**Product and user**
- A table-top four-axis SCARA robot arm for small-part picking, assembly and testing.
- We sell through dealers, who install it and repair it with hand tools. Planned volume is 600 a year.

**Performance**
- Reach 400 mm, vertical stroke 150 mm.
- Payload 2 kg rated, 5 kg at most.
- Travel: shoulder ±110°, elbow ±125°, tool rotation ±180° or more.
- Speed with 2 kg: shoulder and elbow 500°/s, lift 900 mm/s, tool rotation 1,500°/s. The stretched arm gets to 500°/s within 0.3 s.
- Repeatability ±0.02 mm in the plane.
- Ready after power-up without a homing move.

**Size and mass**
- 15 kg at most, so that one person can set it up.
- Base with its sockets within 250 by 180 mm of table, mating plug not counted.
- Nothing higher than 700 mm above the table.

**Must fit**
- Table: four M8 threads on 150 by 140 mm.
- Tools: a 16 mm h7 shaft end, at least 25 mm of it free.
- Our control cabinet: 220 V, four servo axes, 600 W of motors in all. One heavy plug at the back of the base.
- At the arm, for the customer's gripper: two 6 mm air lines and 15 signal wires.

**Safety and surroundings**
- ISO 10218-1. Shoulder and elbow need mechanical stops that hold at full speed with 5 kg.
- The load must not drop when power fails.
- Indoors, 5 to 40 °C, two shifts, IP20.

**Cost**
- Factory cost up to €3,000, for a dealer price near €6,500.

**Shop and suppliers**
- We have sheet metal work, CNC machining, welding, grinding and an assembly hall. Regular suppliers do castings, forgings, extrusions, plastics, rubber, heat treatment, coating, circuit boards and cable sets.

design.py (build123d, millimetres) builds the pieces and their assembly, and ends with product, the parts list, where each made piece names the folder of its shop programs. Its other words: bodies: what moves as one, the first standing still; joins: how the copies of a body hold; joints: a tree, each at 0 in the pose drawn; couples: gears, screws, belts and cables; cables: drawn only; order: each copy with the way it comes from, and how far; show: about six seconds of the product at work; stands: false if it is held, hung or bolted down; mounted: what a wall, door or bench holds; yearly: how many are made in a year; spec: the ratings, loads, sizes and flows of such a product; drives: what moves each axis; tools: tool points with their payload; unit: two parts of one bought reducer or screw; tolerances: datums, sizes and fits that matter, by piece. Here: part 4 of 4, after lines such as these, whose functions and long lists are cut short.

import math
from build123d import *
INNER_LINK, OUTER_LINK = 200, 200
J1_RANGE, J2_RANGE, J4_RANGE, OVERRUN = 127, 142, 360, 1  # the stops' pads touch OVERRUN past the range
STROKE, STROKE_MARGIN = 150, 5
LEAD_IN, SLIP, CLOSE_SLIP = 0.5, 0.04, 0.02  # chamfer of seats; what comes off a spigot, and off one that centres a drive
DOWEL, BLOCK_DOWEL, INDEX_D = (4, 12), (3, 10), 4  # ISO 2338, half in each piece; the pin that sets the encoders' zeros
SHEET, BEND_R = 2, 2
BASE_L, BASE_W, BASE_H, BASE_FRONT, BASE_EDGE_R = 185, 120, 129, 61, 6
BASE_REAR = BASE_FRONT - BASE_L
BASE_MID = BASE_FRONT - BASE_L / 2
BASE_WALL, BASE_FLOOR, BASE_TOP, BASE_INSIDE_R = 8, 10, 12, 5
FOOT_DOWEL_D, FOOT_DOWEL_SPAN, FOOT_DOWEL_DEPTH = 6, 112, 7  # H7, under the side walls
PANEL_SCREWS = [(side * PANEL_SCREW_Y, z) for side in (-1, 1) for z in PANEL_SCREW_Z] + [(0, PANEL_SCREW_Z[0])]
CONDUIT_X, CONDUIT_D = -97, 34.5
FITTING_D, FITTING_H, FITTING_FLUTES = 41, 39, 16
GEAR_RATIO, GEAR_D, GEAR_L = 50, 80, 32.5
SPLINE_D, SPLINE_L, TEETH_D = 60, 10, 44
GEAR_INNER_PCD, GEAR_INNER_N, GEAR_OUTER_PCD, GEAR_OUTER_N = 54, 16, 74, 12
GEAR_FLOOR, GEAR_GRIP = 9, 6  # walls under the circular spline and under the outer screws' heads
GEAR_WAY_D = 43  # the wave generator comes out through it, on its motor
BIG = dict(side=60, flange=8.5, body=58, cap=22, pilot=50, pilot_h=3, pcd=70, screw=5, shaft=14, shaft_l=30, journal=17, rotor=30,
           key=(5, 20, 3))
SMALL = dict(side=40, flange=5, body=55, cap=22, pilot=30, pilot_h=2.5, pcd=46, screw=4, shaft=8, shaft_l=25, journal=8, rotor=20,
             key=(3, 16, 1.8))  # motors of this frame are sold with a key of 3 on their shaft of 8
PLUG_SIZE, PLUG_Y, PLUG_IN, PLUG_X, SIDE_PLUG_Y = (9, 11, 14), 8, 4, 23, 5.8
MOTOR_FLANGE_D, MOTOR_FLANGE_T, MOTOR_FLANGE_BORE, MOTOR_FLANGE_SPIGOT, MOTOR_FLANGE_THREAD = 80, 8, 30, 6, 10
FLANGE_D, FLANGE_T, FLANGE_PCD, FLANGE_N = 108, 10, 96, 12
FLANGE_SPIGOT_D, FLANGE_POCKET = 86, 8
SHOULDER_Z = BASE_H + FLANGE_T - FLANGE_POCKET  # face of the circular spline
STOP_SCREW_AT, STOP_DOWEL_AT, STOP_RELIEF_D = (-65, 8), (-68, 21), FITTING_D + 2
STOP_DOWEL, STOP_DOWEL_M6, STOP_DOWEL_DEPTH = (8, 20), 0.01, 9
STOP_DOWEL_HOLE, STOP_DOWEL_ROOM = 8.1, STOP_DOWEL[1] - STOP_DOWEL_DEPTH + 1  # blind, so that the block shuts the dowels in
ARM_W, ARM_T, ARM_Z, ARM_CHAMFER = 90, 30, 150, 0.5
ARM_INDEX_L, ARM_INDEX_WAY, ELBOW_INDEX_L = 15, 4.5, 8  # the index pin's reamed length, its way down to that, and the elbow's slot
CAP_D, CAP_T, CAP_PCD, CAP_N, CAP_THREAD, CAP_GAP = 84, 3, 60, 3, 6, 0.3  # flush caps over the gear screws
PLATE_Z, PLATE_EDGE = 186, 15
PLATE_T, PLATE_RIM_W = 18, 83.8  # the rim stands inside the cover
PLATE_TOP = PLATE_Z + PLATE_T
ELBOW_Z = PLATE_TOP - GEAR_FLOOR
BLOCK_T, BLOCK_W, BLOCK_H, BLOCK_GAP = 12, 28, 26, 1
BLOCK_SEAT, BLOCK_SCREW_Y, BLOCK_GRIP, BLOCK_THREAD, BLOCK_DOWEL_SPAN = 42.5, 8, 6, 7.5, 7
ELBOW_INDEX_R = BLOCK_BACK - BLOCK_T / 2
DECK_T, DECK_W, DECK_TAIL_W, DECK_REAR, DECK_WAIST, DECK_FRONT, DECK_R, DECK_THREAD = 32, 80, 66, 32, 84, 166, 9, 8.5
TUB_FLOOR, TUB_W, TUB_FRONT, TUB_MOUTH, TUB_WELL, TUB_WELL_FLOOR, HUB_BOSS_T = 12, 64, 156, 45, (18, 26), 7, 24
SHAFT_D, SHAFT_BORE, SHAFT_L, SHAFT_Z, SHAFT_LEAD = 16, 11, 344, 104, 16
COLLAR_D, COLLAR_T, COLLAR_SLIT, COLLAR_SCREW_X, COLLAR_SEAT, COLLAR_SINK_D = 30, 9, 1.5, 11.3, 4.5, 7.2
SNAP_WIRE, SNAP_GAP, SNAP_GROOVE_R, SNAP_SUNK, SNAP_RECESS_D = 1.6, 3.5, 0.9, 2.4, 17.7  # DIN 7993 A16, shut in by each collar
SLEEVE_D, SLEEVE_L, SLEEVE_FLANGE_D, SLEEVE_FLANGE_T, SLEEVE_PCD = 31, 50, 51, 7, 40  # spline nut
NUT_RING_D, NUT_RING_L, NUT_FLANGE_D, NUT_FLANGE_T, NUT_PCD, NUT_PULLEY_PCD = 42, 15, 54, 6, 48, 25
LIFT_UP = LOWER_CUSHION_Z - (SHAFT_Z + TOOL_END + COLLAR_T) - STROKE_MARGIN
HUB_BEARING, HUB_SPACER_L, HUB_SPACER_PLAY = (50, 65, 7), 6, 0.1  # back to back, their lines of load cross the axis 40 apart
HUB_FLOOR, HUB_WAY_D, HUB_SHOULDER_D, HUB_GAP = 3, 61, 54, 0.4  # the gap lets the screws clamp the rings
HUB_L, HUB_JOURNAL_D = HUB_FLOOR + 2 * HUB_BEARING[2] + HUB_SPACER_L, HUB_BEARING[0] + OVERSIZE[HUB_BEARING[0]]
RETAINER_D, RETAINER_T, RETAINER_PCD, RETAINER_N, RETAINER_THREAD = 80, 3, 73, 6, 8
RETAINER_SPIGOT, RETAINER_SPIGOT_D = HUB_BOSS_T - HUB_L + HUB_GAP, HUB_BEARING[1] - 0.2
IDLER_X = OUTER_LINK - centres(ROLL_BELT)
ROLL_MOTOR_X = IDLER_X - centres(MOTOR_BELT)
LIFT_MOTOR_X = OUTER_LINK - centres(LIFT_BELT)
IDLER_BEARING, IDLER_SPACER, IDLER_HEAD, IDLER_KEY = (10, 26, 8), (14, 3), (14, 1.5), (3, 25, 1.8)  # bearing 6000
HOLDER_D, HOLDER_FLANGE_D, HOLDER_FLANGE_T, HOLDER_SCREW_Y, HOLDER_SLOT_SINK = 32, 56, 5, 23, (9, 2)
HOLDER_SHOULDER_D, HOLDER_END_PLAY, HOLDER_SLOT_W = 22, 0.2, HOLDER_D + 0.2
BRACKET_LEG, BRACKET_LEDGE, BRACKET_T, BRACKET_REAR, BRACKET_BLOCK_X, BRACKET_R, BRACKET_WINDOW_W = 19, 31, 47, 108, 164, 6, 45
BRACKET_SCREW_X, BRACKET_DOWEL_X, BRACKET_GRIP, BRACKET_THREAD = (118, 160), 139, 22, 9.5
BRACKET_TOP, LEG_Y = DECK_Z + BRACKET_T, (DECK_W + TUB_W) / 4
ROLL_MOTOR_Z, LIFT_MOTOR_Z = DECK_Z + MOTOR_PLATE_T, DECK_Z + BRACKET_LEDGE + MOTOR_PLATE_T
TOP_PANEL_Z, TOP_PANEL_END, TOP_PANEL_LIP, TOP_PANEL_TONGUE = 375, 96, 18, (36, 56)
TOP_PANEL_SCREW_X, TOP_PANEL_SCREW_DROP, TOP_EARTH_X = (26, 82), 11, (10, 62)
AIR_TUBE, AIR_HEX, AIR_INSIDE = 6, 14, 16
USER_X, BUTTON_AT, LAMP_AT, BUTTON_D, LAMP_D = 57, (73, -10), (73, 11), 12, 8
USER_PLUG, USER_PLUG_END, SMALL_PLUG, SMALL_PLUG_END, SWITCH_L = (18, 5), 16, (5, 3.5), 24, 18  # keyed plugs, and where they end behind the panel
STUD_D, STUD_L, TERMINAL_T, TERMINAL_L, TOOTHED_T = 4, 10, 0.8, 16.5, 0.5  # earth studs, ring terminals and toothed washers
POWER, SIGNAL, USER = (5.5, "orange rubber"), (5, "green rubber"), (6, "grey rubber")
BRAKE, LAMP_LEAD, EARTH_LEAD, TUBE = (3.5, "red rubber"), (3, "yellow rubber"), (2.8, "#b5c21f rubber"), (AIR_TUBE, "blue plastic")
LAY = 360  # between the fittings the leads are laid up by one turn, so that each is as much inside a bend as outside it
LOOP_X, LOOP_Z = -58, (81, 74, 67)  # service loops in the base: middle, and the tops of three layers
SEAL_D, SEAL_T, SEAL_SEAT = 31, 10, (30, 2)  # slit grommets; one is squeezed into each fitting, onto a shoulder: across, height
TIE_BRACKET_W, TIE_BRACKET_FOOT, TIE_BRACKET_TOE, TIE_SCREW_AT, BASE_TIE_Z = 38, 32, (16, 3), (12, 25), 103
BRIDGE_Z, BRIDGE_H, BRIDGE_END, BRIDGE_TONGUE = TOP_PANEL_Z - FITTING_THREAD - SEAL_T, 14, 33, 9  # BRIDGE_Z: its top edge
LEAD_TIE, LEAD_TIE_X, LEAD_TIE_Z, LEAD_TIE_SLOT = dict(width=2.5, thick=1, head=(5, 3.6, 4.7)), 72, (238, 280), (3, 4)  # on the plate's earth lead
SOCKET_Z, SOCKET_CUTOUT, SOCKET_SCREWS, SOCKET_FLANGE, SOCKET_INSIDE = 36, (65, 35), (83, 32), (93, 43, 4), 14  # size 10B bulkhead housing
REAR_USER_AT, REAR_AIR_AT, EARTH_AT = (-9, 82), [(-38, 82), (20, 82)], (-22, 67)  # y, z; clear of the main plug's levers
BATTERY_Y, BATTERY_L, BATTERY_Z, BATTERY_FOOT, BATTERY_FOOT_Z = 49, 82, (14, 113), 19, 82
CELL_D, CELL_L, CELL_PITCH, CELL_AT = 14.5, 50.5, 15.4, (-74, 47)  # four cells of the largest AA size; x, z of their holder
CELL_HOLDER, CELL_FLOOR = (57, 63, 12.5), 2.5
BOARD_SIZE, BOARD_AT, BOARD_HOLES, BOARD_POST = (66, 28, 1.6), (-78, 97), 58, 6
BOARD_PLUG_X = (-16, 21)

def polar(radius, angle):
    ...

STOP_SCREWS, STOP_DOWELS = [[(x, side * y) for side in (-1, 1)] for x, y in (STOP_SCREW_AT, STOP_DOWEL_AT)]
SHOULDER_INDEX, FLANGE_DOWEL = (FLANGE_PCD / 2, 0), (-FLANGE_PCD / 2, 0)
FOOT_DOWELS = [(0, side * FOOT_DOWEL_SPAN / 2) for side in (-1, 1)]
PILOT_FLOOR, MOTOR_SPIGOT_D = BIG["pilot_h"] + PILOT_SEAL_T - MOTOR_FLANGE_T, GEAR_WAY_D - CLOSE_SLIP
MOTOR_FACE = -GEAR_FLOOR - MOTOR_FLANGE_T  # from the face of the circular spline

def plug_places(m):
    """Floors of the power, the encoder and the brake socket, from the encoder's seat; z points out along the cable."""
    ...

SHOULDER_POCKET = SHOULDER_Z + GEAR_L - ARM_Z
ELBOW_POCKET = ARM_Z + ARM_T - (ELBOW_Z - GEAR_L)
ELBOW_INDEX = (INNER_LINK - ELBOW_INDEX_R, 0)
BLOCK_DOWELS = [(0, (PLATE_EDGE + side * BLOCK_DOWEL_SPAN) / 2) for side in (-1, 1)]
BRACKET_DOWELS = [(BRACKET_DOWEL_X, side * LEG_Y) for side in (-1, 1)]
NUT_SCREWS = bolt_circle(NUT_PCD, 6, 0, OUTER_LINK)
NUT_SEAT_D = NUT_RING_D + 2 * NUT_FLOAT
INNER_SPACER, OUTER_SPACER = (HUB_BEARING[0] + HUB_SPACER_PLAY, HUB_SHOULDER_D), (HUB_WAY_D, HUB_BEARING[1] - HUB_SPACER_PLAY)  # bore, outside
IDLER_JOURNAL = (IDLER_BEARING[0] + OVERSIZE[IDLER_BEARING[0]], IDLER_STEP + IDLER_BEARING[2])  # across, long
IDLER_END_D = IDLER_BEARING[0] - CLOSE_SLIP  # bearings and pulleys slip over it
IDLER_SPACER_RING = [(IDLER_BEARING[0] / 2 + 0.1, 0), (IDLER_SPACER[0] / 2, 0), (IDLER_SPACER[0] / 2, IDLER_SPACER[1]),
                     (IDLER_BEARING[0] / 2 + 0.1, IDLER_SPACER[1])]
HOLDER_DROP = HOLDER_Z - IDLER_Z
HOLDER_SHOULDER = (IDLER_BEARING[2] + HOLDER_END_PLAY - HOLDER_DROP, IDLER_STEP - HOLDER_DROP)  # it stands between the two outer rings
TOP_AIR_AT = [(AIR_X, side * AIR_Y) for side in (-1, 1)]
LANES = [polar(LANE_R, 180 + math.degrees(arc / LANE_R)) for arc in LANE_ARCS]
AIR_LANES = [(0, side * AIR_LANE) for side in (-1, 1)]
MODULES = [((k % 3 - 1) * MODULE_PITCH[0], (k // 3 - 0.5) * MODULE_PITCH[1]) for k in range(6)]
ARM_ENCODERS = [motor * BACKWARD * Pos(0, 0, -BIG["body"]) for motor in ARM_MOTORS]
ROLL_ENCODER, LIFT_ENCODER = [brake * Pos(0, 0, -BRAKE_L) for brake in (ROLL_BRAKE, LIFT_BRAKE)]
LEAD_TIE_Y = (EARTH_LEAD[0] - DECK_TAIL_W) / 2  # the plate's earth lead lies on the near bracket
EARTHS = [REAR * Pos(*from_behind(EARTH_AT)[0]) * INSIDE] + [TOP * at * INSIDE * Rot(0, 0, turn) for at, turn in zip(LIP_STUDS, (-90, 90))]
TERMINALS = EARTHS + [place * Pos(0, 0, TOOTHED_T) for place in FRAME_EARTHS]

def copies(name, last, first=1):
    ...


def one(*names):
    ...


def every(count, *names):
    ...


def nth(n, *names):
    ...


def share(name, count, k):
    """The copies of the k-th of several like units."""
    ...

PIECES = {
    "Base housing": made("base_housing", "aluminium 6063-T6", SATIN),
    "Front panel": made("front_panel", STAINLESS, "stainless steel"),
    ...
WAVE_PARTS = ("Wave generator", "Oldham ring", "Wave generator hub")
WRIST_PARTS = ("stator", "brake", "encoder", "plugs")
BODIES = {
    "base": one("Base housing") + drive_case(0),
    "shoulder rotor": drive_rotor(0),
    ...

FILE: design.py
def joined(way, pieces, holder):
    return [[piece, holder, way] for piece in pieces]


JOINS = [
    *joined("press", one("Shoulder flange dowel") + copies("Shoulder stop dowel", 2), "Base housing-1"),
    *joined("press", every(2, "Index block dowel", "Nut bracket dowel"), "Outer arm plate-1"),
    *[[f"Cable seal-{n}", f"Conduit fitting-{n}", "press"] for n in (1, 2)],
    *[[f"Harness tie-{n}", held, "tie"] for n, neck in ((1, "Tie bracket-1"), (2, "Harness bridge-1")) for held in (neck, f"Harness grommet-{n}")],
    *joined("tie", copies("Earth lead tie", 2), "Harness bracket-1"),
    *joined("press", copies("Tie bracket clinch nut", 2), "Tie bracket-1"),
    *joined("press", copies("Harness bridge clinch nut", 2), "Harness bridge-1"),
    ["Lower cushion-1", "Spline nut-1", "glue"],
    ["Upper cushion-1", "Ball screw nut-1", "glue"],
    *joined("press", copies("Idler bearing inner ring", 2), "Idler shaft-1"),
    *joined("press", copies("Hub bearing inner ring", 2), "Spline hub-1"),
    *joined("press", copies("Rear panel clinch nut", 4) + ["Earth stud-1"], "Rear panel-1"),
    *joined("press", copies("Top panel clinch nut", 8) + copies("Earth stud", 3, 2), "Top panel-1"),
    *joined("press", every(2, "Battery bracket clinch nut", "Cell holder clinch nut", "Board post"), "Battery bracket-1"),
    *joined("clamp", copies("Stop collar", 2), "Ball screw spline shaft-1"),
    *joined("snap", copies("Lithium cell", 4), "Cell holder-1"),
]


def fit(x, z, diameter, size, position=0.03):
    return {"at": [x, 0, z], "d": diameter, "size": size, "position": position, "ra": 0.8}


def slip(z, diameter, size):
    """A diameter about the piece's axis that has only to go in."""
    return {"at": [0, 0, z], "d": diameter, "size": size}


def pin_holes(places, z, diameter, position=0.03, size="H7"):
    return [{"at": [x, y, z], "d": diameter, "size": size, "position": position} for x, y in places]


def flanks(x, y, z, width, band):
    """The two sides of a slot along x."""
    return [level(x, y + side * width / 2, z, band) for side in (-1, 1)]


def level(x, y, z, band):
    return {"at": [x, y, z], "place": band}


def drawing(datums, *features):
    return {"general": "ISO 2768-mK", "datums": [list(point) for point in datums], "features": list(features)}


def hinge(name, carrier, moves, x, z, reach=None):
    return {"name": name, "type": "hinge", "on": carrier, "moves": moves, "at": [x, 0, z], "axis": [0, 0, 1],
            **({"range": [-reach, reach]} if reach else {})}


# ---------------------------------------------------------------- order of assembly
ABOVE, BELOW, AHEAD, BEHIND, NEAR, FAR = [0, 0, 1], [0, 0, -1], [1, 0, 0], [-1, 0, 0], [0, -1, 0], [0, 1, 0]


def put(names, way=None, travel=40):
    return {"put": names, **({"from": way, "travel": travel} if way else {})}


def group(name, *steps):
    return {"group": name, "steps": list(steps)}


def arm_motor(k, gear_side, motor_side):
    """Motor, flange and wave generator are one spare part, which four screws hold in the gear."""
    n = k + 1
    return group(f"arm motor {n}", put(nth(n, "Arm motor stator", "Arm motor rotor", "Arm motor encoder", "Arm motor plugs")),
                 put(nth(n, "Parallel key"), AHEAD), put(nth(n, "Arm motor O-ring"), gear_side), put(nth(n, "Motor flange"), gear_side),
                 put(share("Arm motor screw", 4, k), motor_side, 100), put(nth(n, "Motor flange O-ring"), gear_side),
                 put(nth(n, *WAVE_PARTS), gear_side),
                 *[put(nth(n, name), gear_side) for name in ("Wave generator washer", "Wave generator screw with thread lock")])


def gear(k, gear_side, motor_side):
    """Both O-rings are stuck into the gear's own grooves with grease, where they can be seen."""
    n = k + 1
    return group(f"gear {n}", put(nth(n, "Circular spline", "Crossed roller bearing inner ring", "Crossed roller bearing outer ring", "Flexspline")),
                 put(nth(n, "Circular spline O-ring"), motor_side), put(nth(n, "Flexspline O-ring"), gear_side))


def drive_steps(k, gear_side, motor_side):
    n = k + 1
    return [
        put([f"@gear {n}"], gear_side, 60),
        put(share("Circular spline screw", GEAR_INNER_N, k), motor_side),
        put([f"@arm motor {n}"], motor_side, 60),
        put(share("Motor flange screw", 4, k), motor_side, 120),
    ]


def belt_over_flange(name, slack):
    """The pulley's flange passes where the loop is wide; then the belt is drawn into its teeth."""
    return {"put": one(name), "path": [[-slack, 0, 0], [0, 0, -40]]}


def wrist_motor(name, k, *more):
    return group(f"{name.lower()} motor", put([f"Motor plate-{k + 1}"]), put(one(*[f"{name} motor {part}" for part in ("rotor", *WRIST_PARTS)]), ABOVE),
                 put(share("Wrist motor screw", 4, k), ABOVE, 120), put([f"Wrist motor key-{k + 1}"], AHEAD), put(one(f"{name} motor pulley"), BELOW),
                 put([f"Set screw-{2 * k + 1}"], AHEAD, 25), put([f"Set screw-{2 * k + 2}"], FAR, 25), *more)


def motor_plate_steps(k):
    return [put(share("Motor plate washer", 4, k), ABOVE), put(share("Motor plate screw", 4, k), ABOVE)]


def bearing(name, n):
    return nth(n, f"{name} bearing outer ring", f"{name} bearing inner ring")


def collar_steps(n, end):
    """The collar is run on past the groove, the ring is sprung open over the shaft's end, and the collar is drawn back over it."""
    return [put(nth(n, "Stop collar"), end, 50), {"put": nth(n, "Snap ring"), "in_place": "opened"},
            put(nth(n, "Collar screw"), NEAR), put(nth(n, "Collar set screw"), NEAR)]


def panel_steps(k, outside, inside):
    return [put(share("Air fitting", 2, k) + share("Air fitting collars", 2, k), outside), put(share("Air fitting nut", 2, k), inside, 25),
            put([f"User socket-{k + 1}"], outside), put(share("Jack post", 2, k), outside), put(share("Jack post nut", 2, k), inside, 25),
            put([f"User socket plug-{k + 1}"], inside, 25)]


def earth_steps(n, outside, inside):
    return [put(nth(n, "Earth stud"), outside, 15), put(nth(n, "Earth terminal"), inside, 15), put(nth(n, "Earth nut"), inside, 15)]


def frame_earth_steps(n):
    return [put([copy], ABOVE, 15) for copy in (f"Toothed washer-{n}", f"Earth terminal-{len(EARTHS) + n}", f"Earth screw-{n}")]


def tie_steps(n):
    """The slit grommet is laid round the leads, and the tie is drawn tight with a tensioning tool."""
    return [put(nth(n, "Harness grommet"), BELOW, 30), {"put": nth(n, "Harness tie"), "in_place": "tied"}]


def pad_steps(joint):
    return [put(one(f"{joint} stop pad"), BELOW), put(one(f"{joint} pad screw with thread lock"), BELOW)]


ORDER = [
    put(one("Base housing")), put(one("Shoulder flange dowel") + copies("Shoulder stop dowel", 2), ABOVE), *frame_earth_steps(1),
    group("tie bracket", put(one("Tie bracket")), put(copies("Tie bracket clinch nut", 2), BELOW)),
    put(["@tie bracket"], BEHIND, 60), put(copies("Tie bracket screw", 2), ABOVE),
    arm_motor(0, ABOVE, BELOW), arm_motor(1, BELOW, ABOVE), gear(0, ABOVE, BELOW), gear(1, BELOW, ABOVE),
    group("shoulder drive", put(one("Shoulder flange")), *drive_steps(0, ABOVE, BELOW)),
    put(["@shoulder drive"], ABOVE, 120),
    put(copies("Shoulder flange screw", FLANGE_N), ABOVE),
    group("inner arm", put(one("Inner arm")), *pad_steps("Shoulder")),
    put(["@inner arm"], ABOVE), put(share("Flexspline screw", GEAR_OUTER_N, 0), ABOVE),
    put(["Arm cap-1"], ABOVE), put(share("Arm cap screw", CAP_N, 0), ABOVE),
    group("spline hub", put(one("Spline hub")), put(bearing("Hub", 1), ABOVE), put(one("Hub inner spacer", "Hub outer spacer"), ABOVE),
          put(bearing("Hub", 2), ABOVE)),
    group("idler", put(one("Idler shaft")), put(bearing("Idler", 1), ABOVE, 70), put(["Idler spacer-1"], ABOVE, 70),
          put(one("Idler holder"), ABOVE, 70), put(bearing("Idler", 2), ABOVE, 70), put(["Idler spacer-2"], ABOVE, 70), put(one("Idler key"), AHEAD),
          put(one("Idler pulley"), ABOVE)),
    group("pinion", put(one("Idler pinion")), belt_over_flange("Roll belt", 25)),
    group("screw nut", put(one("Ball screw nut", "Ball screw nut bearing")), put(one("Lift pulley"), BELOW),
          put(copies("Lift pulley screw", 4), BELOW), put(one("Upper cushion"), ABOVE)),
    wrist_motor("Roll", 0), wrist_motor("Lift", 1, belt_over_flange("Lift belt", 60)),
    group("lift drive", put(one("Nut bracket")), put(["@lift motor"], BEHIND, 130), put(["@screw nut"], ABOVE, 60), *motor_plate_steps(1)),
    group("top panel", put(one("Top panel")), put(share("Top panel clinch nut", 4, 0), BELOW), put(copies("Top panel clinch nut", 6, 5), FAR, 15),
          put(copies("Top panel clinch nut", 8, 7), NEAR, 15), *earth_steps(2, FAR, NEAR), *earth_steps(3, NEAR, FAR),
          put(["Conduit fitting-2"], ABOVE), put(one("Conduit lock nut"), BELOW), put(["Cable seal-2"], ABOVE, 50), *panel_steps(1, ABOVE, BELOW),
          put(one("Brake release button", "Status lamp"), ABOVE), put(one("Button nut", "Lamp nut"), BELOW), put(one("Button plug", "Lamp plug"), BELOW)),
    # A weight on a cord draws the holder, and each motor, to its belt's tension while its screws are tightened.
    # The nut's flange is tightened, with the lift belt slack, once the shaft runs freely through its stroke.
    # Both nuts are fitted on keeper tubes, which hold their balls until the shaft pushes them out; the tubes aren't listed
    group("outer arm", put(one("Outer arm plate")), put(copies("Nut bracket dowel", 2), ABOVE), put(copies("Index block dowel", 2), BEHIND),
          put(one("Index block"), BEHIND), put(copies("Index block screw", 2), BEHIND), *pad_steps("Elbow"),
          *drive_steps(1, BELOW, ABOVE),
          put(["@spline hub"], ABOVE), put(one("Bearing retainer"), ABOVE), put(copies("Retainer screw", RETAINER_N), ABOVE),
          put(one("Spline nut"), BELOW, 60), put(copies("Spline nut screw with thread lock", 4), BELOW), put(one("Lower cushion"), BELOW),
          put(one("Roll pulley"), ABOVE), put(copies("Roll pulley screw", 4), ABOVE),
          put(["@idler"], ABOVE, 50), put(one("Roll motor belt"), ABOVE), put(["@pinion"], ABOVE), put(one("Idler washer"), ABOVE),
          put(one("Idler end screw with thread lock"), ABOVE), put(copies("Idler holder screw", 2), BELOW),
          {"put": ["@roll motor"], "path": [[9, 0, 0], [0, 0, 110]]}, *motor_plate_steps(0),
          put(["@lift drive"], ABOVE, 120), put(copies("Nut bracket screw", 4), BELOW),
          put(one("Ball screw spline shaft"), BELOW, 300), put(copies("Nut flange screw", 6), ABOVE), *collar_steps(2, ABOVE), *collar_steps(1, BELOW)),
    put(["@outer arm"], ABOVE, 60), put(share("Flexspline screw", GEAR_OUTER_N, 1), BELOW),
    put(["Arm cap-2"], BELOW), put(share("Arm cap screw", CAP_N, 1), BELOW),
    put(["Harness bracket-1"], NEAR), put(copies("Harness bracket screw with thread lock", 2), NEAR), put(["Harness bracket-2"], FAR),
    put(copies("Harness bracket screw with thread lock", 6, 5), FAR),
    group("harness bridge", put(one("Harness bridge")), put(["Harness bridge clinch nut-1"], FAR, 15), put(["Harness bridge clinch nut-2"], NEAR, 15)),
    put(["@harness bridge"], BEHIND, 60), put(["Harness bridge screw with thread lock-1"], NEAR), put(["Harness bridge screw with thread lock-2"], FAR),
    # The harness is made and tested on the bench, in its conduit and on the top panel; all its ends are plugs that pass the fittings' bores.
    put(["@top panel"], ABOVE, 60), put(copies("Harness bracket screw with thread lock", 4, 3), NEAR),
    put(copies("Harness bracket screw with thread lock", 8, 7), FAR), *tie_steps(2), *frame_earth_steps(2),
    {"put": copies("Earth lead tie", 2), "in_place": "tied"}, put(copies("Cover post", 2), ABOVE),
    put(one("Cover"), ABOVE, 260), put(copies("Cover screw", 4) + copies("Nose screw", 2), ABOVE),
    put(["Conduit fitting-1"], ABOVE), put(["Cable seal-1"], ABOVE, 50), *tie_steps(1),
    put(one("Shoulder stop block"), ABOVE, 60), put(copies("Shoulder stop screw", 2), ABOVE, 60),
    group("batteries", put(one("Battery bracket")), put(copies("Battery bracket clinch nut", 2), AHEAD, 10),
          put(every(2, "Cell holder clinch nut", "Board post"), FAR), put(one("Cell holder"), NEAR), put(copies("Cell holder screw", 2), NEAR),
          put(copies("Lithium cell", 4), NEAR), put(one("Battery board"), NEAR), put(copies("Board screw", 2), NEAR)),
    group("rear panel", put(one("Rear panel")), put(copies("Rear panel clinch nut", 4), AHEAD), *earth_steps(1, BEHIND, AHEAD),
          put(one("Main socket"), BEHIND), put(copies("Main socket screw", 4), BEHIND), *panel_steps(0, BEHIND, AHEAD),
          put(["@batteries"], AHEAD), put(copies("Battery bracket screw", 2), BEHIND), put(copies("Contact module", len(MODULES)), AHEAD, 50)),
    put(["@rear panel"], BEHIND, 100), put(share("Panel screw", len(PANEL_SCREWS), 1), BEHIND),
    put(one("Front panel"), AHEAD), put(share("Panel screw", len(PANEL_SCREWS), 0), AHEAD),
]

# ---------------------------------------------------------------- conduit and harness
# The conduit's middle line: body, x, z, and its lean from upright toward +x.
CONDUIT = [("base", CONDUIT_X, BASE_H + 14, 0), ("base", CONDUIT_X - 2, BASE_H + FITTING_H + 4, -12), ("base", -150, 292, -25),
           ("base", -181, 402, 0), ("inner arm", 18, 575, 90), ("inner arm", 159, 508, 138),
           ("outer arm", INNER_LINK, TOP_PANEL_Z + FITTING_H, 178), ("outer arm", INNER_LINK, TOP_PANEL_Z + 14, 180)]
SOCKET_BACK = BASE_REAR - SHEET + SOCKET_INSIDE


def in_base(x, y, z, way):
    return ["base", [x, y, z], way]


def in_arm(x, y, z, way):
    return ["outer arm", [INNER_LINK + x, y, z], way]


SPANS = [math.dist(a[1:3], b[1:3]) for a, b in zip(CONDUIT[1:], CONDUIT[2:-1])]  # between the fittings


def along_conduit(u=0, v=0):
    """A lane at the fittings: u toward the inside of the arch, v toward +y."""
    points = []
    for k, (body, x, z, lean) in enumerate(CONDUIT):
        (c, s), (p, q) = polar(1, lean), polar(1, LAY * sum(SPANS[:max(k - 1, 0)]) / sum(SPANS))
        a, b, twist = u * p - v * q, u * q + v * p, math.radians(LAY) / sum(SPANS) * (1 < k < len(CONDUIT) - 2)
        points.append([body, [x + a * c, b, z - a * s], [s - twist * b * c, twist * a, c + twist * b * s]])
    return points


def cable(kind, *points):
    return {"d": kind[0], "finish": kind[1], "through": list(points)}


def u_turn(x, start, end):
    """Half a circle in the base, ahead of x, from the place (y, z) to the other."""
    (y, z), across, up = start, end[0] - start[0], end[1] - start[1]
    span = math.hypot(across, up)
    return [in_base(x + s * span / 2, y + across * (1 - c) / 2, z + up * (1 - c) / 2, [c, s * across / span, s * up / span])
            for c, s in (polar(1, angle) for angle in range(0, 181, 45))]


def riser(kind, lane, start, top, *ends, low=None):
    """From the rear panel round a service loop, up through the base's tie, the conduit and the arm's tie, and on inside the cover.

    The loop lets panel and batteries be drawn 100 out of the base. low, top: where it begins to turn, and where it has turned back.
    """
    (u, v), (top_x, top_y, top_z) = lane, top
    r, run = BASE_TIE_Z - SEAL_T / 2 - top_z, math.dist((top_x, top_y), (CONDUIT_X + u, v))
    a, b = (CONDUIT_X + u - top_x) / run, (v - top_y) / run
    loop = u_turn(top_x, low or start[1:], (top_y, top_z))[:-1] + [in_base(*top, [a, b, 0])]
    knee = [in_base(CONDUIT_X + u - a * r * (1 - s), v - b * r * (1 - s), top_z + r * (1 - c), [a * c, b * c, s])
            for c, s in (polar(1, angle) for angle in (0, 45, 90)[run < r + 3:])]
    return cable(kind, in_base(*start, AHEAD), *loop, *knee, *along_conduit(u, v), in_arm(-u, v, BRIDGE_Z, BELOW), *ends)


def quarter(start, toward, bottom, radius):
    """Middle and end of a quarter circle in the arm, from coming down at the place (x, y) to level, heading for the other."""
    (x, y), (a, b) = start, [(to - at) / math.dist(start, toward) for at, to in zip(start, toward)]
    return [in_arm(x + a * radius * (1 - c), y + b * radius * (1 - c), bottom + radius * (1 - s), [a * s, b * s, -c])
            for c, s in (polar(1, angle) for angle in (45, 90))]


def leaving(lane, radius, toward):
    return quarter((-lane[0], lane[1]), toward, BRIDGE_Z - radius, radius)


def dip(lane, radius, end):
    """From under the arm's tie, and up again to the place (x, y, z) under the top panel."""
    start, (x, y, z) = (-lane[0], lane[1]), end
    bottom = min(BRIDGE_Z, z) - radius
    body, middle, way = quarter((x, y), start, bottom, min(math.dist(start, (x, y)) - radius, z - bottom))[0]
    return [*quarter(start, (x, y), bottom, radius), [body, middle, [-w for w in way]], in_arm(*end, ABOVE)]


def plug_end(body, encoder, m, k):
    place = encoder * plug_places(m)[k]
    end = (place * Pos(0, 0, PLUG_SIZE[2])).position
    return [body, list(end), list((place.position - end).normalized())]


CABLES = [cable((CONDUIT_D, "black plastic"), *along_conduit())]
for k, (kind, side, (elbow, roll, lift)) in enumerate(((POWER, -1, (4, 3, 2)), (SIGNAL, 1, (5, 6, 8)))):
    (elbow_y, roll_y, lift_y), tops = [side * (11.5 + 5.5 * n) for n in range(3)], [(LOOP_X, side * (7 + 8 * n), LOOP_Z[0]) for n in range(3)]
    CABLES += [
        cable(kind, in_base(SOCKET_BACK, side * PLUG_Y, 24, AHEAD), in_base(-45, side * 24, 19, [1, side * 0.45, 0]),
              *u_turn(20, (side * 44, 19), (side * PLUG_Y, 19)), in_base(-PLUG_X + 5.5, side * PLUG_Y, 24.5, [-1, 0, 1]),
              plug_end("base", ARM_ENCODERS[0], BIG, 1 - k)),
        riser(kind, LANES[elbow], (SOCKET_BACK, elbow_y, SOCKET_Z), tops[0], in_arm(-LANES[elbow][0], LANES[elbow][1], BRIDGE_Z - BRIDGE_H, BELOW),
              plug_end("outer arm", ARM_ENCODERS[1], BIG, k)),
        riser(kind, LANES[roll], (SOCKET_BACK, roll_y, SOCKET_Z), tops[1], in_arm(-LANES[roll][0], LANES[roll][1], BRIDGE_Z - BRIDGE_H, BELOW),
              plug_end("outer arm", ROLL_ENCODER, SMALL, k)),
        riser(kind, LANES[lift], (SOCKET_BACK, lift_y, SOCKET_Z), tops[2], *leaving(LANES[lift], 17, (36, side * 24)),
              in_arm(58, side * 25, 340, AHEAD), plug_end("outer arm", LIFT_ENCODER, SMALL, k)),
        riser(TUBE, AIR_LANES[k], (BASE_REAR - SHEET + AIR_INSIDE, *REAR_AIR_AT[k]), (LOOP_X - 4, side * 4, LOOP_Z[1]),
              *dip(AIR_LANES[k], 20, (*TOP_AIR_AT[k], TOP_PANEL_Z - AIR_INSIDE)), low=(side * 21, 43)),
    ]
EARTH_ENDS = [(list(place.position), list((place * Pos(-1, 0, 0)).position - place.position))
              for place in [terminal * Pos(TERMINAL_L, 0, 2) for terminal in TERMINALS]]
LIP_TERMINAL_Y, LIP_TERMINAL_Z = DECK_TAIL_W / 2 - SHEET - 2, TOP_PANEL_Z - TOP_PANEL_SCREW_DROP - TERMINAL_L
BOARD_Y, SMALL_PLUG_Z = BATTERY_Y - SHEET - BOARD_POST - BOARD_SIZE[2], TOP_PANEL_Z - SMALL_PLUG_END
CABLES += [
    riser(USER, LANES[0], (BASE_REAR - SHEET + USER_PLUG_END, *REAR_USER_AT), (LOOP_X - 2, 0, LOOP_Z[2]),
          *dip(LANES[0], 18, (USER_X, 0, TOP_PANEL_Z - USER_PLUG_END)), low=(0, 31)),
    riser(BRAKE, LANES[1], (SOCKET_BACK, -13, 47), (LOOP_X, -11, LOOP_Z[2]), *leaving(LANES[1], 12, (34, -15)), in_arm(57, -13, 338, AHEAD),
          in_arm(BUTTON_AT[0] - 2, BUTTON_AT[1] + 1, SMALL_PLUG_Z, ABOVE)),
    cable(BRAKE, in_arm(BUTTON_AT[0] + 2, BUTTON_AT[1] + 1, SMALL_PLUG_Z, BELOW), in_arm(82, -6, 337, [1, 0.4, -0.9]),
          plug_end("outer arm", LIFT_ENCODER, SMALL, 2)),
    cable(BRAKE, in_arm(BUTTON_AT[0], BUTTON_AT[1] - 2, SMALL_PLUG_Z, BELOW), in_arm(57, -18, 334, BEHIND), in_arm(30, -16, 333, [-1, 0.1, -0.2]),
          in_arm(6, -12, 314, [0, 0.5, -1]), plug_end("outer arm", ROLL_ENCODER, SMALL, 2)),
    riser(LAMP_LEAD, LANES[9], (SOCKET_BACK, 8, 47), (LOOP_X, 9, LOOP_Z[2]), *leaving(LANES[9], 12, (34, 15)), in_arm(58, 13, 338, AHEAD),
          in_arm(*LAMP_AT, SMALL_PLUG_Z, ABOVE)),
    riser(EARTH_LEAD, LANES[7], (SOCKET_BACK, 25, 43), (LOOP_X + 2, 27, LOOP_Z[0] + 6),
          *dip(LANES[7], 11, (TOP_EARTH_X[0], LIP_TERMINAL_Y, LIP_TERMINAL_Z)), low=(27.5, 41)),
    # The plate's earth lead is tied to the near harness bracket, and comes to its terminal over the solid deck.
    cable(EARTH_LEAD, in_arm(TOP_EARTH_X[1], -LIP_TERMINAL_Y, LIP_TERMINAL_Z, BELOW),
          *[in_arm(LEAD_TIE_X, LEAD_TIE_Y, z, BELOW) for z in (LEAD_TIE_Z[1] + 5, LEAD_TIE_Z[0] - 4)], ["outer arm", *EARTH_ENDS[4]]),
    cable(EARTH_LEAD, in_base(SOCKET_BACK, -25, 47, AHEAD), in_base(-99, -37, 51, [0, -1, 0.5]), in_base(-110, -49, 63, [-1, 0, 0.5]),
          ["base", *EARTH_ENDS[0]]),
    # The floor's earth lead is 220 long, of which the panel takes 120 when it is drawn 100 out: it is the last to come taut.
    cable(EARTH_LEAD, in_base(SOCKET_BACK, -24, 28, AHEAD), in_base(-70, -38, 38, [1, -0.2, 0.1]), *u_turn(-28, (-42, 40), (-45, 14)),
          in_base(-80, -45, 13, BEHIND), in_base(CONDUIT_X, -28, 12.5, FAR), ["base", *EARTH_ENDS[3]]),
    cable((3, "red rubber"), in_base(CELL_AT[0] + CELL_HOLDER[0] / 2, 42, 70, AHEAD), in_base(-33, 37, 83, [0, -0.5, 1]),
          in_base(-45, 29, BOARD_AT[1], BEHIND), in_base(BOARD_AT[0] + BOARD_PLUG_X[1], BOARD_Y, BOARD_AT[1], FAR)),
    cable((3, "grey rubber"), in_base(BOARD_AT[0] + BOARD_PLUG_X[0], BOARD_Y, BOARD_AT[1], NEAR), in_base(-97, 27, 84, BELOW),
          in_base(-99, 27, 62, BELOW), in_base(SOCKET_BACK, 24, 48, BEHIND)),
]

# ---------------------------------------------------------------- what is held closer than the general class; datums: the seating face, then a register
SPIGOT_FIT, HUB_K5, IDLER_K5 = "h6", [-0.008, 0.003], [-0.005, 0.001]
PARALLEL, INDEX_FLANK = 0.02, 0.02  # of each pair of faces from the table up to the spline nut; of each side of an index pin's slot
TOLERANCES = {
    "Base housing": drawing([(0, FLANGE_PCD / 2, BASE_H), (0, FLANGE_SPIGOT_D / 2, BASE_H - BASE_TOP / 2)],
                            fit(0, BASE_H - BASE_TOP / 2, FLANGE_SPIGOT_D, "H7", 0.05), *pin_holes([FLANGE_DOWEL], BASE_H - 3, DOWEL[0]),
                            *pin_holes(STOP_DOWELS, BASE_H - 3, STOP_DOWEL[0]), *pin_holes(FOOT_DOWELS, 3, FOOT_DOWEL_D, 0.05),
                            *[level(BASE_MID, side * BASE_W / 2, 0, PARALLEL) for side in (-1, 1)]),
    "Shoulder stop block": drawing([(STOP_SCREW_AT[0], 0, 0), (STOP_DOWEL_AT[0] + STOP_DOWEL_HOLE / 2, STOP_DOWEL_AT[1], 5)],
                                   *pin_holes(STOP_DOWELS, 5, STOP_DOWEL_HOLE, size="H8")),
    "Shoulder flange": drawing([(0, (SPLINE_D + GEAR_WAY_D) / 4 - 2, FLANGE_T - FLANGE_POCKET), (0, SPLINE_D / 2, FLANGE_T / 2)],
                               fit(0, FLANGE_T / 2, SPLINE_D, "H6"), fit(0, -1, GEAR_WAY_D, "H6"), fit(0, -3, FLANGE_SPIGOT_D - SLIP, "h7", 0.05),
                               *pin_holes([FLANGE_DOWEL], FLANGE_T / 2, DOWEL[0]), *flanks(*SHOULDER_INDEX, FLANGE_T / 2, INDEX_D, INDEX_FLANK),
                               level(0, FLANGE_PCD / 2, 0, PARALLEL)),
    "Motor flange": drawing([(0, GEAR_WAY_D / 2 + 3, 0), (0, MOTOR_SPIGOT_D / 2, 3)],
                            fit(0, 3, MOTOR_SPIGOT_D, SPIGOT_FIT), fit(0, 2 - MOTOR_FLANGE_T, BIG["pilot"], "H6"),
                            level(0, BIG["pilot"] / 2 + 3, -MOTOR_FLANGE_T, 0.03)),
    "Inner arm": drawing([(0, 0, SHOULDER_POCKET), (0, GEAR_D / 2, SHOULDER_POCKET / 2)],
                         fit(0, SHOULDER_POCKET / 2, GEAR_D, "H7", 0.05), fit(INNER_LINK, ARM_T - ELBOW_POCKET / 2, GEAR_D, "H7", 0.05),
                         level(INNER_LINK, 0, ARM_T - ELBOW_POCKET, PARALLEL), *pin_holes([SHOULDER_INDEX], ARM_INDEX_L / 2, INDEX_D),
                         *flanks(*ELBOW_INDEX, ARM_T, INDEX_D, INDEX_FLANK)),
    "Index block": drawing([(0, 0, PLATE_EDGE / 2), (-2, BLOCK_DOWEL[0] / 2, BLOCK_DOWELS[0][1])],
                           {"at": [-2, *BLOCK_DOWELS[0]], "d": BLOCK_DOWEL[0], "size": "H7"},
                           *pin_holes([(BLOCK_SEAT - ELBOW_INDEX_R, 0)], BLOCK_H / 2, INDEX_D, 0.2)),
    "Outer arm plate": drawing([(BRACKET_DOWEL_X - 10, LEG_Y, DECK_T), (OUTER_LINK, HUB_BEARING[1] / 2, HUB_BOSS_T - 3)],
                               fit(0, GEAR_FLOOR / 2, SPLINE_D, "H6", 0.05), fit(0, PLATE_T - GEAR_FLOOR / 2, GEAR_WAY_D, "H6", 0.05),
                               fit(OUTER_LINK, HUB_BOSS_T / 2, HUB_BEARING[1], "H6"), level(OUTER_LINK, HUB_WAY_D / 2 + 1, HUB_FLOOR, 0.025),
                               *pin_holes(BRACKET_DOWELS, DECK_T - 3, DOWEL[0]), level(0, GEAR_INNER_PCD / 2, ELBOW_Z - PLATE_Z, PARALLEL),
                               level(-BLOCK_SEAT, 0, PLATE_EDGE / 2, 0.1), *flanks(IDLER_X, 0, TUB_FLOOR / 2, HOLDER_SLOT_W, 0.05),
                               *[{"at": [2 - BLOCK_SEAT, *at], "d": BLOCK_DOWEL[0], "size": "H7"} for at in BLOCK_DOWELS]),
    "Nut bracket": drawing([(BRACKET_DOWEL_X - 10, LEG_Y, 0), (BRACKET_DOWEL_X, DOWEL[0] / 2 - LEG_Y, 3)],
                           level(OUTER_LINK, NUT_PCD / 2, BRACKET_T, 0.02), *pin_holes(BRACKET_DOWELS[:1], 3, DOWEL[0]),
                           *pin_holes([(OUTER_LINK, 0)], BRACKET_T - 5, NUT_SEAT_D, 0.1, "H9"),
                           *[level(BRACKET_DOWEL_X + side * DOWEL[0] / 2, LEG_Y, 3, 0.02) for side in (-1, 1)],
                           *[{"at": [*at, BRACKET_T - 3], "d": 3, "position": 0.1} for at in NUT_SCREWS]),
    "Spline hub": drawing([(0, HUB_SHOULDER_D / 2 - 1, HUB_FLOOR), (0, HUB_JOURNAL_D / 2, HUB_L / 2)],
                          fit(0, HUB_L / 2, HUB_JOURNAL_D, HUB_K5), fit(0, HUB_L / 2, SLEEVE_D, "H6"), level(0, SLEEVE_PCD / 2, 0, PARALLEL)),
    "Bearing retainer": drawing([(0, (HUB_WAY_D + RETAINER_SPIGOT_D) / 4, -RETAINER_SPIGOT)], slip(-RETAINER_SPIGOT / 2, RETAINER_SPIGOT_D, "h9")),
    "Stop collar": drawing([(0, COLLAR_D / 2 - 2, 0), (-SHAFT_D / 2, 0, 2)], slip(2, SHAFT_D, "H8"), slip(COLLAR_T - 1, SNAP_RECESS_D, "H10")),
    "Hub inner spacer": drawing([(0, sum(INNER_SPACER) / 4, 0)], level(0, sum(INNER_SPACER) / 4, HUB_SPACER_L, 0.005),
                                slip(HUB_SPACER_L / 2, INNER_SPACER[0], "H9")),
    "Hub outer spacer": drawing([(0, sum(OUTER_SPACER) / 4, 0)], level(0, sum(OUTER_SPACER) / 4, HUB_SPACER_L, 0.005),
                                slip(HUB_SPACER_L / 2, OUTER_SPACER[1], "h9")),
    "Idler holder": drawing([(0, HOLDER_SHOULDER_D / 2 + 1, HOLDER_SHOULDER[1]), (0, IDLER_BEARING[1] / 2, 0)],
                            fit(0, 0, IDLER_BEARING[1], "H7"), fit(0, 4 - HOLDER_DROP, IDLER_BEARING[1], "H7"),
                            level(0, HOLDER_SHOULDER_D / 2 + 1, HOLDER_SHOULDER[0], 0.05), slip(-TUB_FLOOR / 2, HOLDER_D, "h9")),
    "Idler shaft": drawing([(0, IDLER_HEAD[0] / 2 - 1, 0), (0, IDLER_JOURNAL[0] / 2, 4)],
                           fit(0, 4, IDLER_JOURNAL[0], IDLER_K5), fit(0, IDLER_JOURNAL[1] + 2, IDLER_END_D, SPIGOT_FIT)),
    "Idler spacer": drawing([(0, IDLER_SPACER[0] / 2 - 1, 0)], level(0, IDLER_SPACER[0] / 2 - 1, IDLER_SPACER[1], 0.05),
                            slip(IDLER_SPACER[1] / 2, 2 * IDLER_SPACER_RING[0][0], "H11")),
}
PICK, PLACE, DIP = {"J1": -55, "J2": -50, "J4": -120}, {"J1": 75, "J2": 60, "J4": 180}, -90

product = {
    "name": "Four-axis SCARA robot arm, 400 mm reach",
    "yearly": 600,
    "pieces": PIECES,
    "bodies": BODIES,
    "joins": JOINS,

    "joints": [
        hinge("J1", "base", "inner arm", 0, ARM_Z, J1_RANGE),
        hinge("J2", "inner arm", "outer arm", INNER_LINK, ARM_Z + ARM_T, J2_RANGE),
        hinge("J4", "outer arm", "spline hub", INNER_LINK + OUTER_LINK, PLATE_TOP, J4_RANGE),
        {"name": "J3", "type": "slide", "on": "spline hub", "moves": "quill", "at": [INNER_LINK + OUTER_LINK, 0, PLATE_Z], "axis": [0, 0, 1],
         "range": [LIFT_UP - STROKE, LIFT_UP]},
        hinge("shoulder rotor", "base", "shoulder rotor", 0, SHOULDER_Z + MOTOR_FACE),
        hinge("elbow rotor", "outer arm", "elbow rotor", INNER_LINK, ELBOW_Z - MOTOR_FACE),
        hinge("screw nut", "outer arm", "screw nut", INNER_LINK + OUTER_LINK, BRACKET_TOP),
        hinge("lift rotor", "outer arm", "lift rotor", INNER_LINK + LIFT_MOTOR_X, LIFT_MOTOR_Z),
        hinge("idler", "outer arm", "idler", INNER_LINK + IDLER_X, PLATE_TOP),
        hinge("roll rotor", "outer arm", "roll rotor", INNER_LINK + ROLL_MOTOR_X, ROLL_MOTOR_Z),
    ],
    "couples": [
        {"follows": "shoulder rotor", "drive": "J1", "ratio": -GEAR_RATIO, "between": ["Wave generator-1", "Flexspline-1"], "unit": True},
        {"follows": "elbow rotor", "drive": "J2", "ratio": GEAR_RATIO, "between": ["Wave generator-2", "Flexspline-2"], "unit": True},
        {"follows": "screw nut", "drive": "J3", "ratio": -360 / SHAFT_LEAD, "between": ["Ball screw nut-1", "Ball screw spline shaft-1"],
         "unit": True},
        {"follows": "lift rotor", "drive": "screw nut", "between": ["Lift motor pulley-1", "Lift pulley-1"], "belt": "Lift belt-1"},
        {"follows": "idler", "drive": "J4", "between": ["Idler pinion-1", "Roll pulley-1"], "belt": "Roll belt-1"},
        {"follows": "roll rotor", "drive": "idler", "between": ["Roll motor pulley-1", "Idler pulley-1"], "belt": "Roll motor belt-1"},
    ],
    # The strain wave gears' ratings limit J1 and J2. The belts give 30 to 40 teeth on J3 and 12 to 1 on J4.
    # To turn the shaft in place, the lift motor turns the screw nut with J4. J3 and J4 both have a brake: with one, the shaft could spiral down.
    "drives": [
        {"joint": "J1", "by": ["Arm motor stator-1", "Arm motor rotor-1"], "rated": 21, "peak": 44, "speed": 600},
        {"joint": "J2", "by": ["Arm motor stator-2", "Arm motor rotor-2"], "rated": 21, "peak": 44, "speed": 600},
        {"joint": "J3", "by": ["Lift motor stator-1", "Lift motor rotor-1"], "rated": 140, "peak": 400, "speed": 1100, "brake": True, "with": "J4"},
        {"joint": "J4", "by": ["Roll motor stator-1", "Roll motor rotor-1"], "rated": 3.4, "peak": 7, "speed": 1700, "brake": True},
    ],
    "tools": [{"on": "Ball screw spline shaft-1", "at": [INNER_LINK + OUTER_LINK, 0, SHAFT_Z], "payload_kg": 5}],
    # Supply: all comes from the controller's cabinet, through the main socket (10 A a pin). The cabinet holds the fuses, and the two-channel
    # stop circuit that cuts the four drives and the brakes' 24 V.
    #   drives 1 and 2: three phases, 220 V, 1.6 A rated, 5.6 A peak, with earth: orange 4 x 0.75 mm2 to the shoulder and the elbow motor
    #   drives 3 and 4: three phases, 220 V, 1.1 A rated, 3.9 A peak, with earth: orange 4 x 0.75 mm2 to the lift and the roll motor
    #   encoder inputs 1 to 4: 5 V, 0.15 A each, serial data and battery: green, three shielded pairs, beside each motor's lead
    #   brake output: 24 V, 0.6 A: red, three cores, to the release button (which bridges the output from the steady 24 V), two on to each brake
    #   lamp output: 24 V, 15 mA: yellow, two cores, to the status lamp
    #   encoder battery: 3.6 V, under 1 mA: red from the four cells to their fuses on the battery board, grey on to the encoder leads at the socket
    #   earth: green and yellow, 1.5 mm2, from the socket to the base's floor, to a stud in the rear panel, and up the conduit to a stud in the
    #     top panel; from its second stud to the outer arm plate. Toothed washers bite through the anodising. Each motor has its own earth core.
    #     The inner arm carries no lead and no live part, and has no earth wire.
    #   user lines: grey, 15 cores, 24 V 1 A, and two blue air tubes, 6 bar, from the rear panel to the top panel
    "cables": CABLES,
    "order": ORDER,
    "show": [
        {"move": {**PICK, "J3": 10}, "seconds": 1}, {"move": {"J3": DIP}, "seconds": 0.5}, {"move": {"J3": 10}, "seconds": 0.5},
        {"move": PLACE, "seconds": 1.7}, {"move": {"J3": DIP}, "seconds": 0.5}, {"move": {"J3": 10}, "seconds": 0.5},
        {"move": {"J1": 0, "J2": 0, "J3": 0, "J4": 0}, "seconds": 1.3},
    ],
    "stands": False,
    "mounted": ["Base housing-1"],
    "tolerances": TOLERANCES,
    "spec": {"grams": 13000, "volts": 220, "watts": 600, "ip": 20},
}
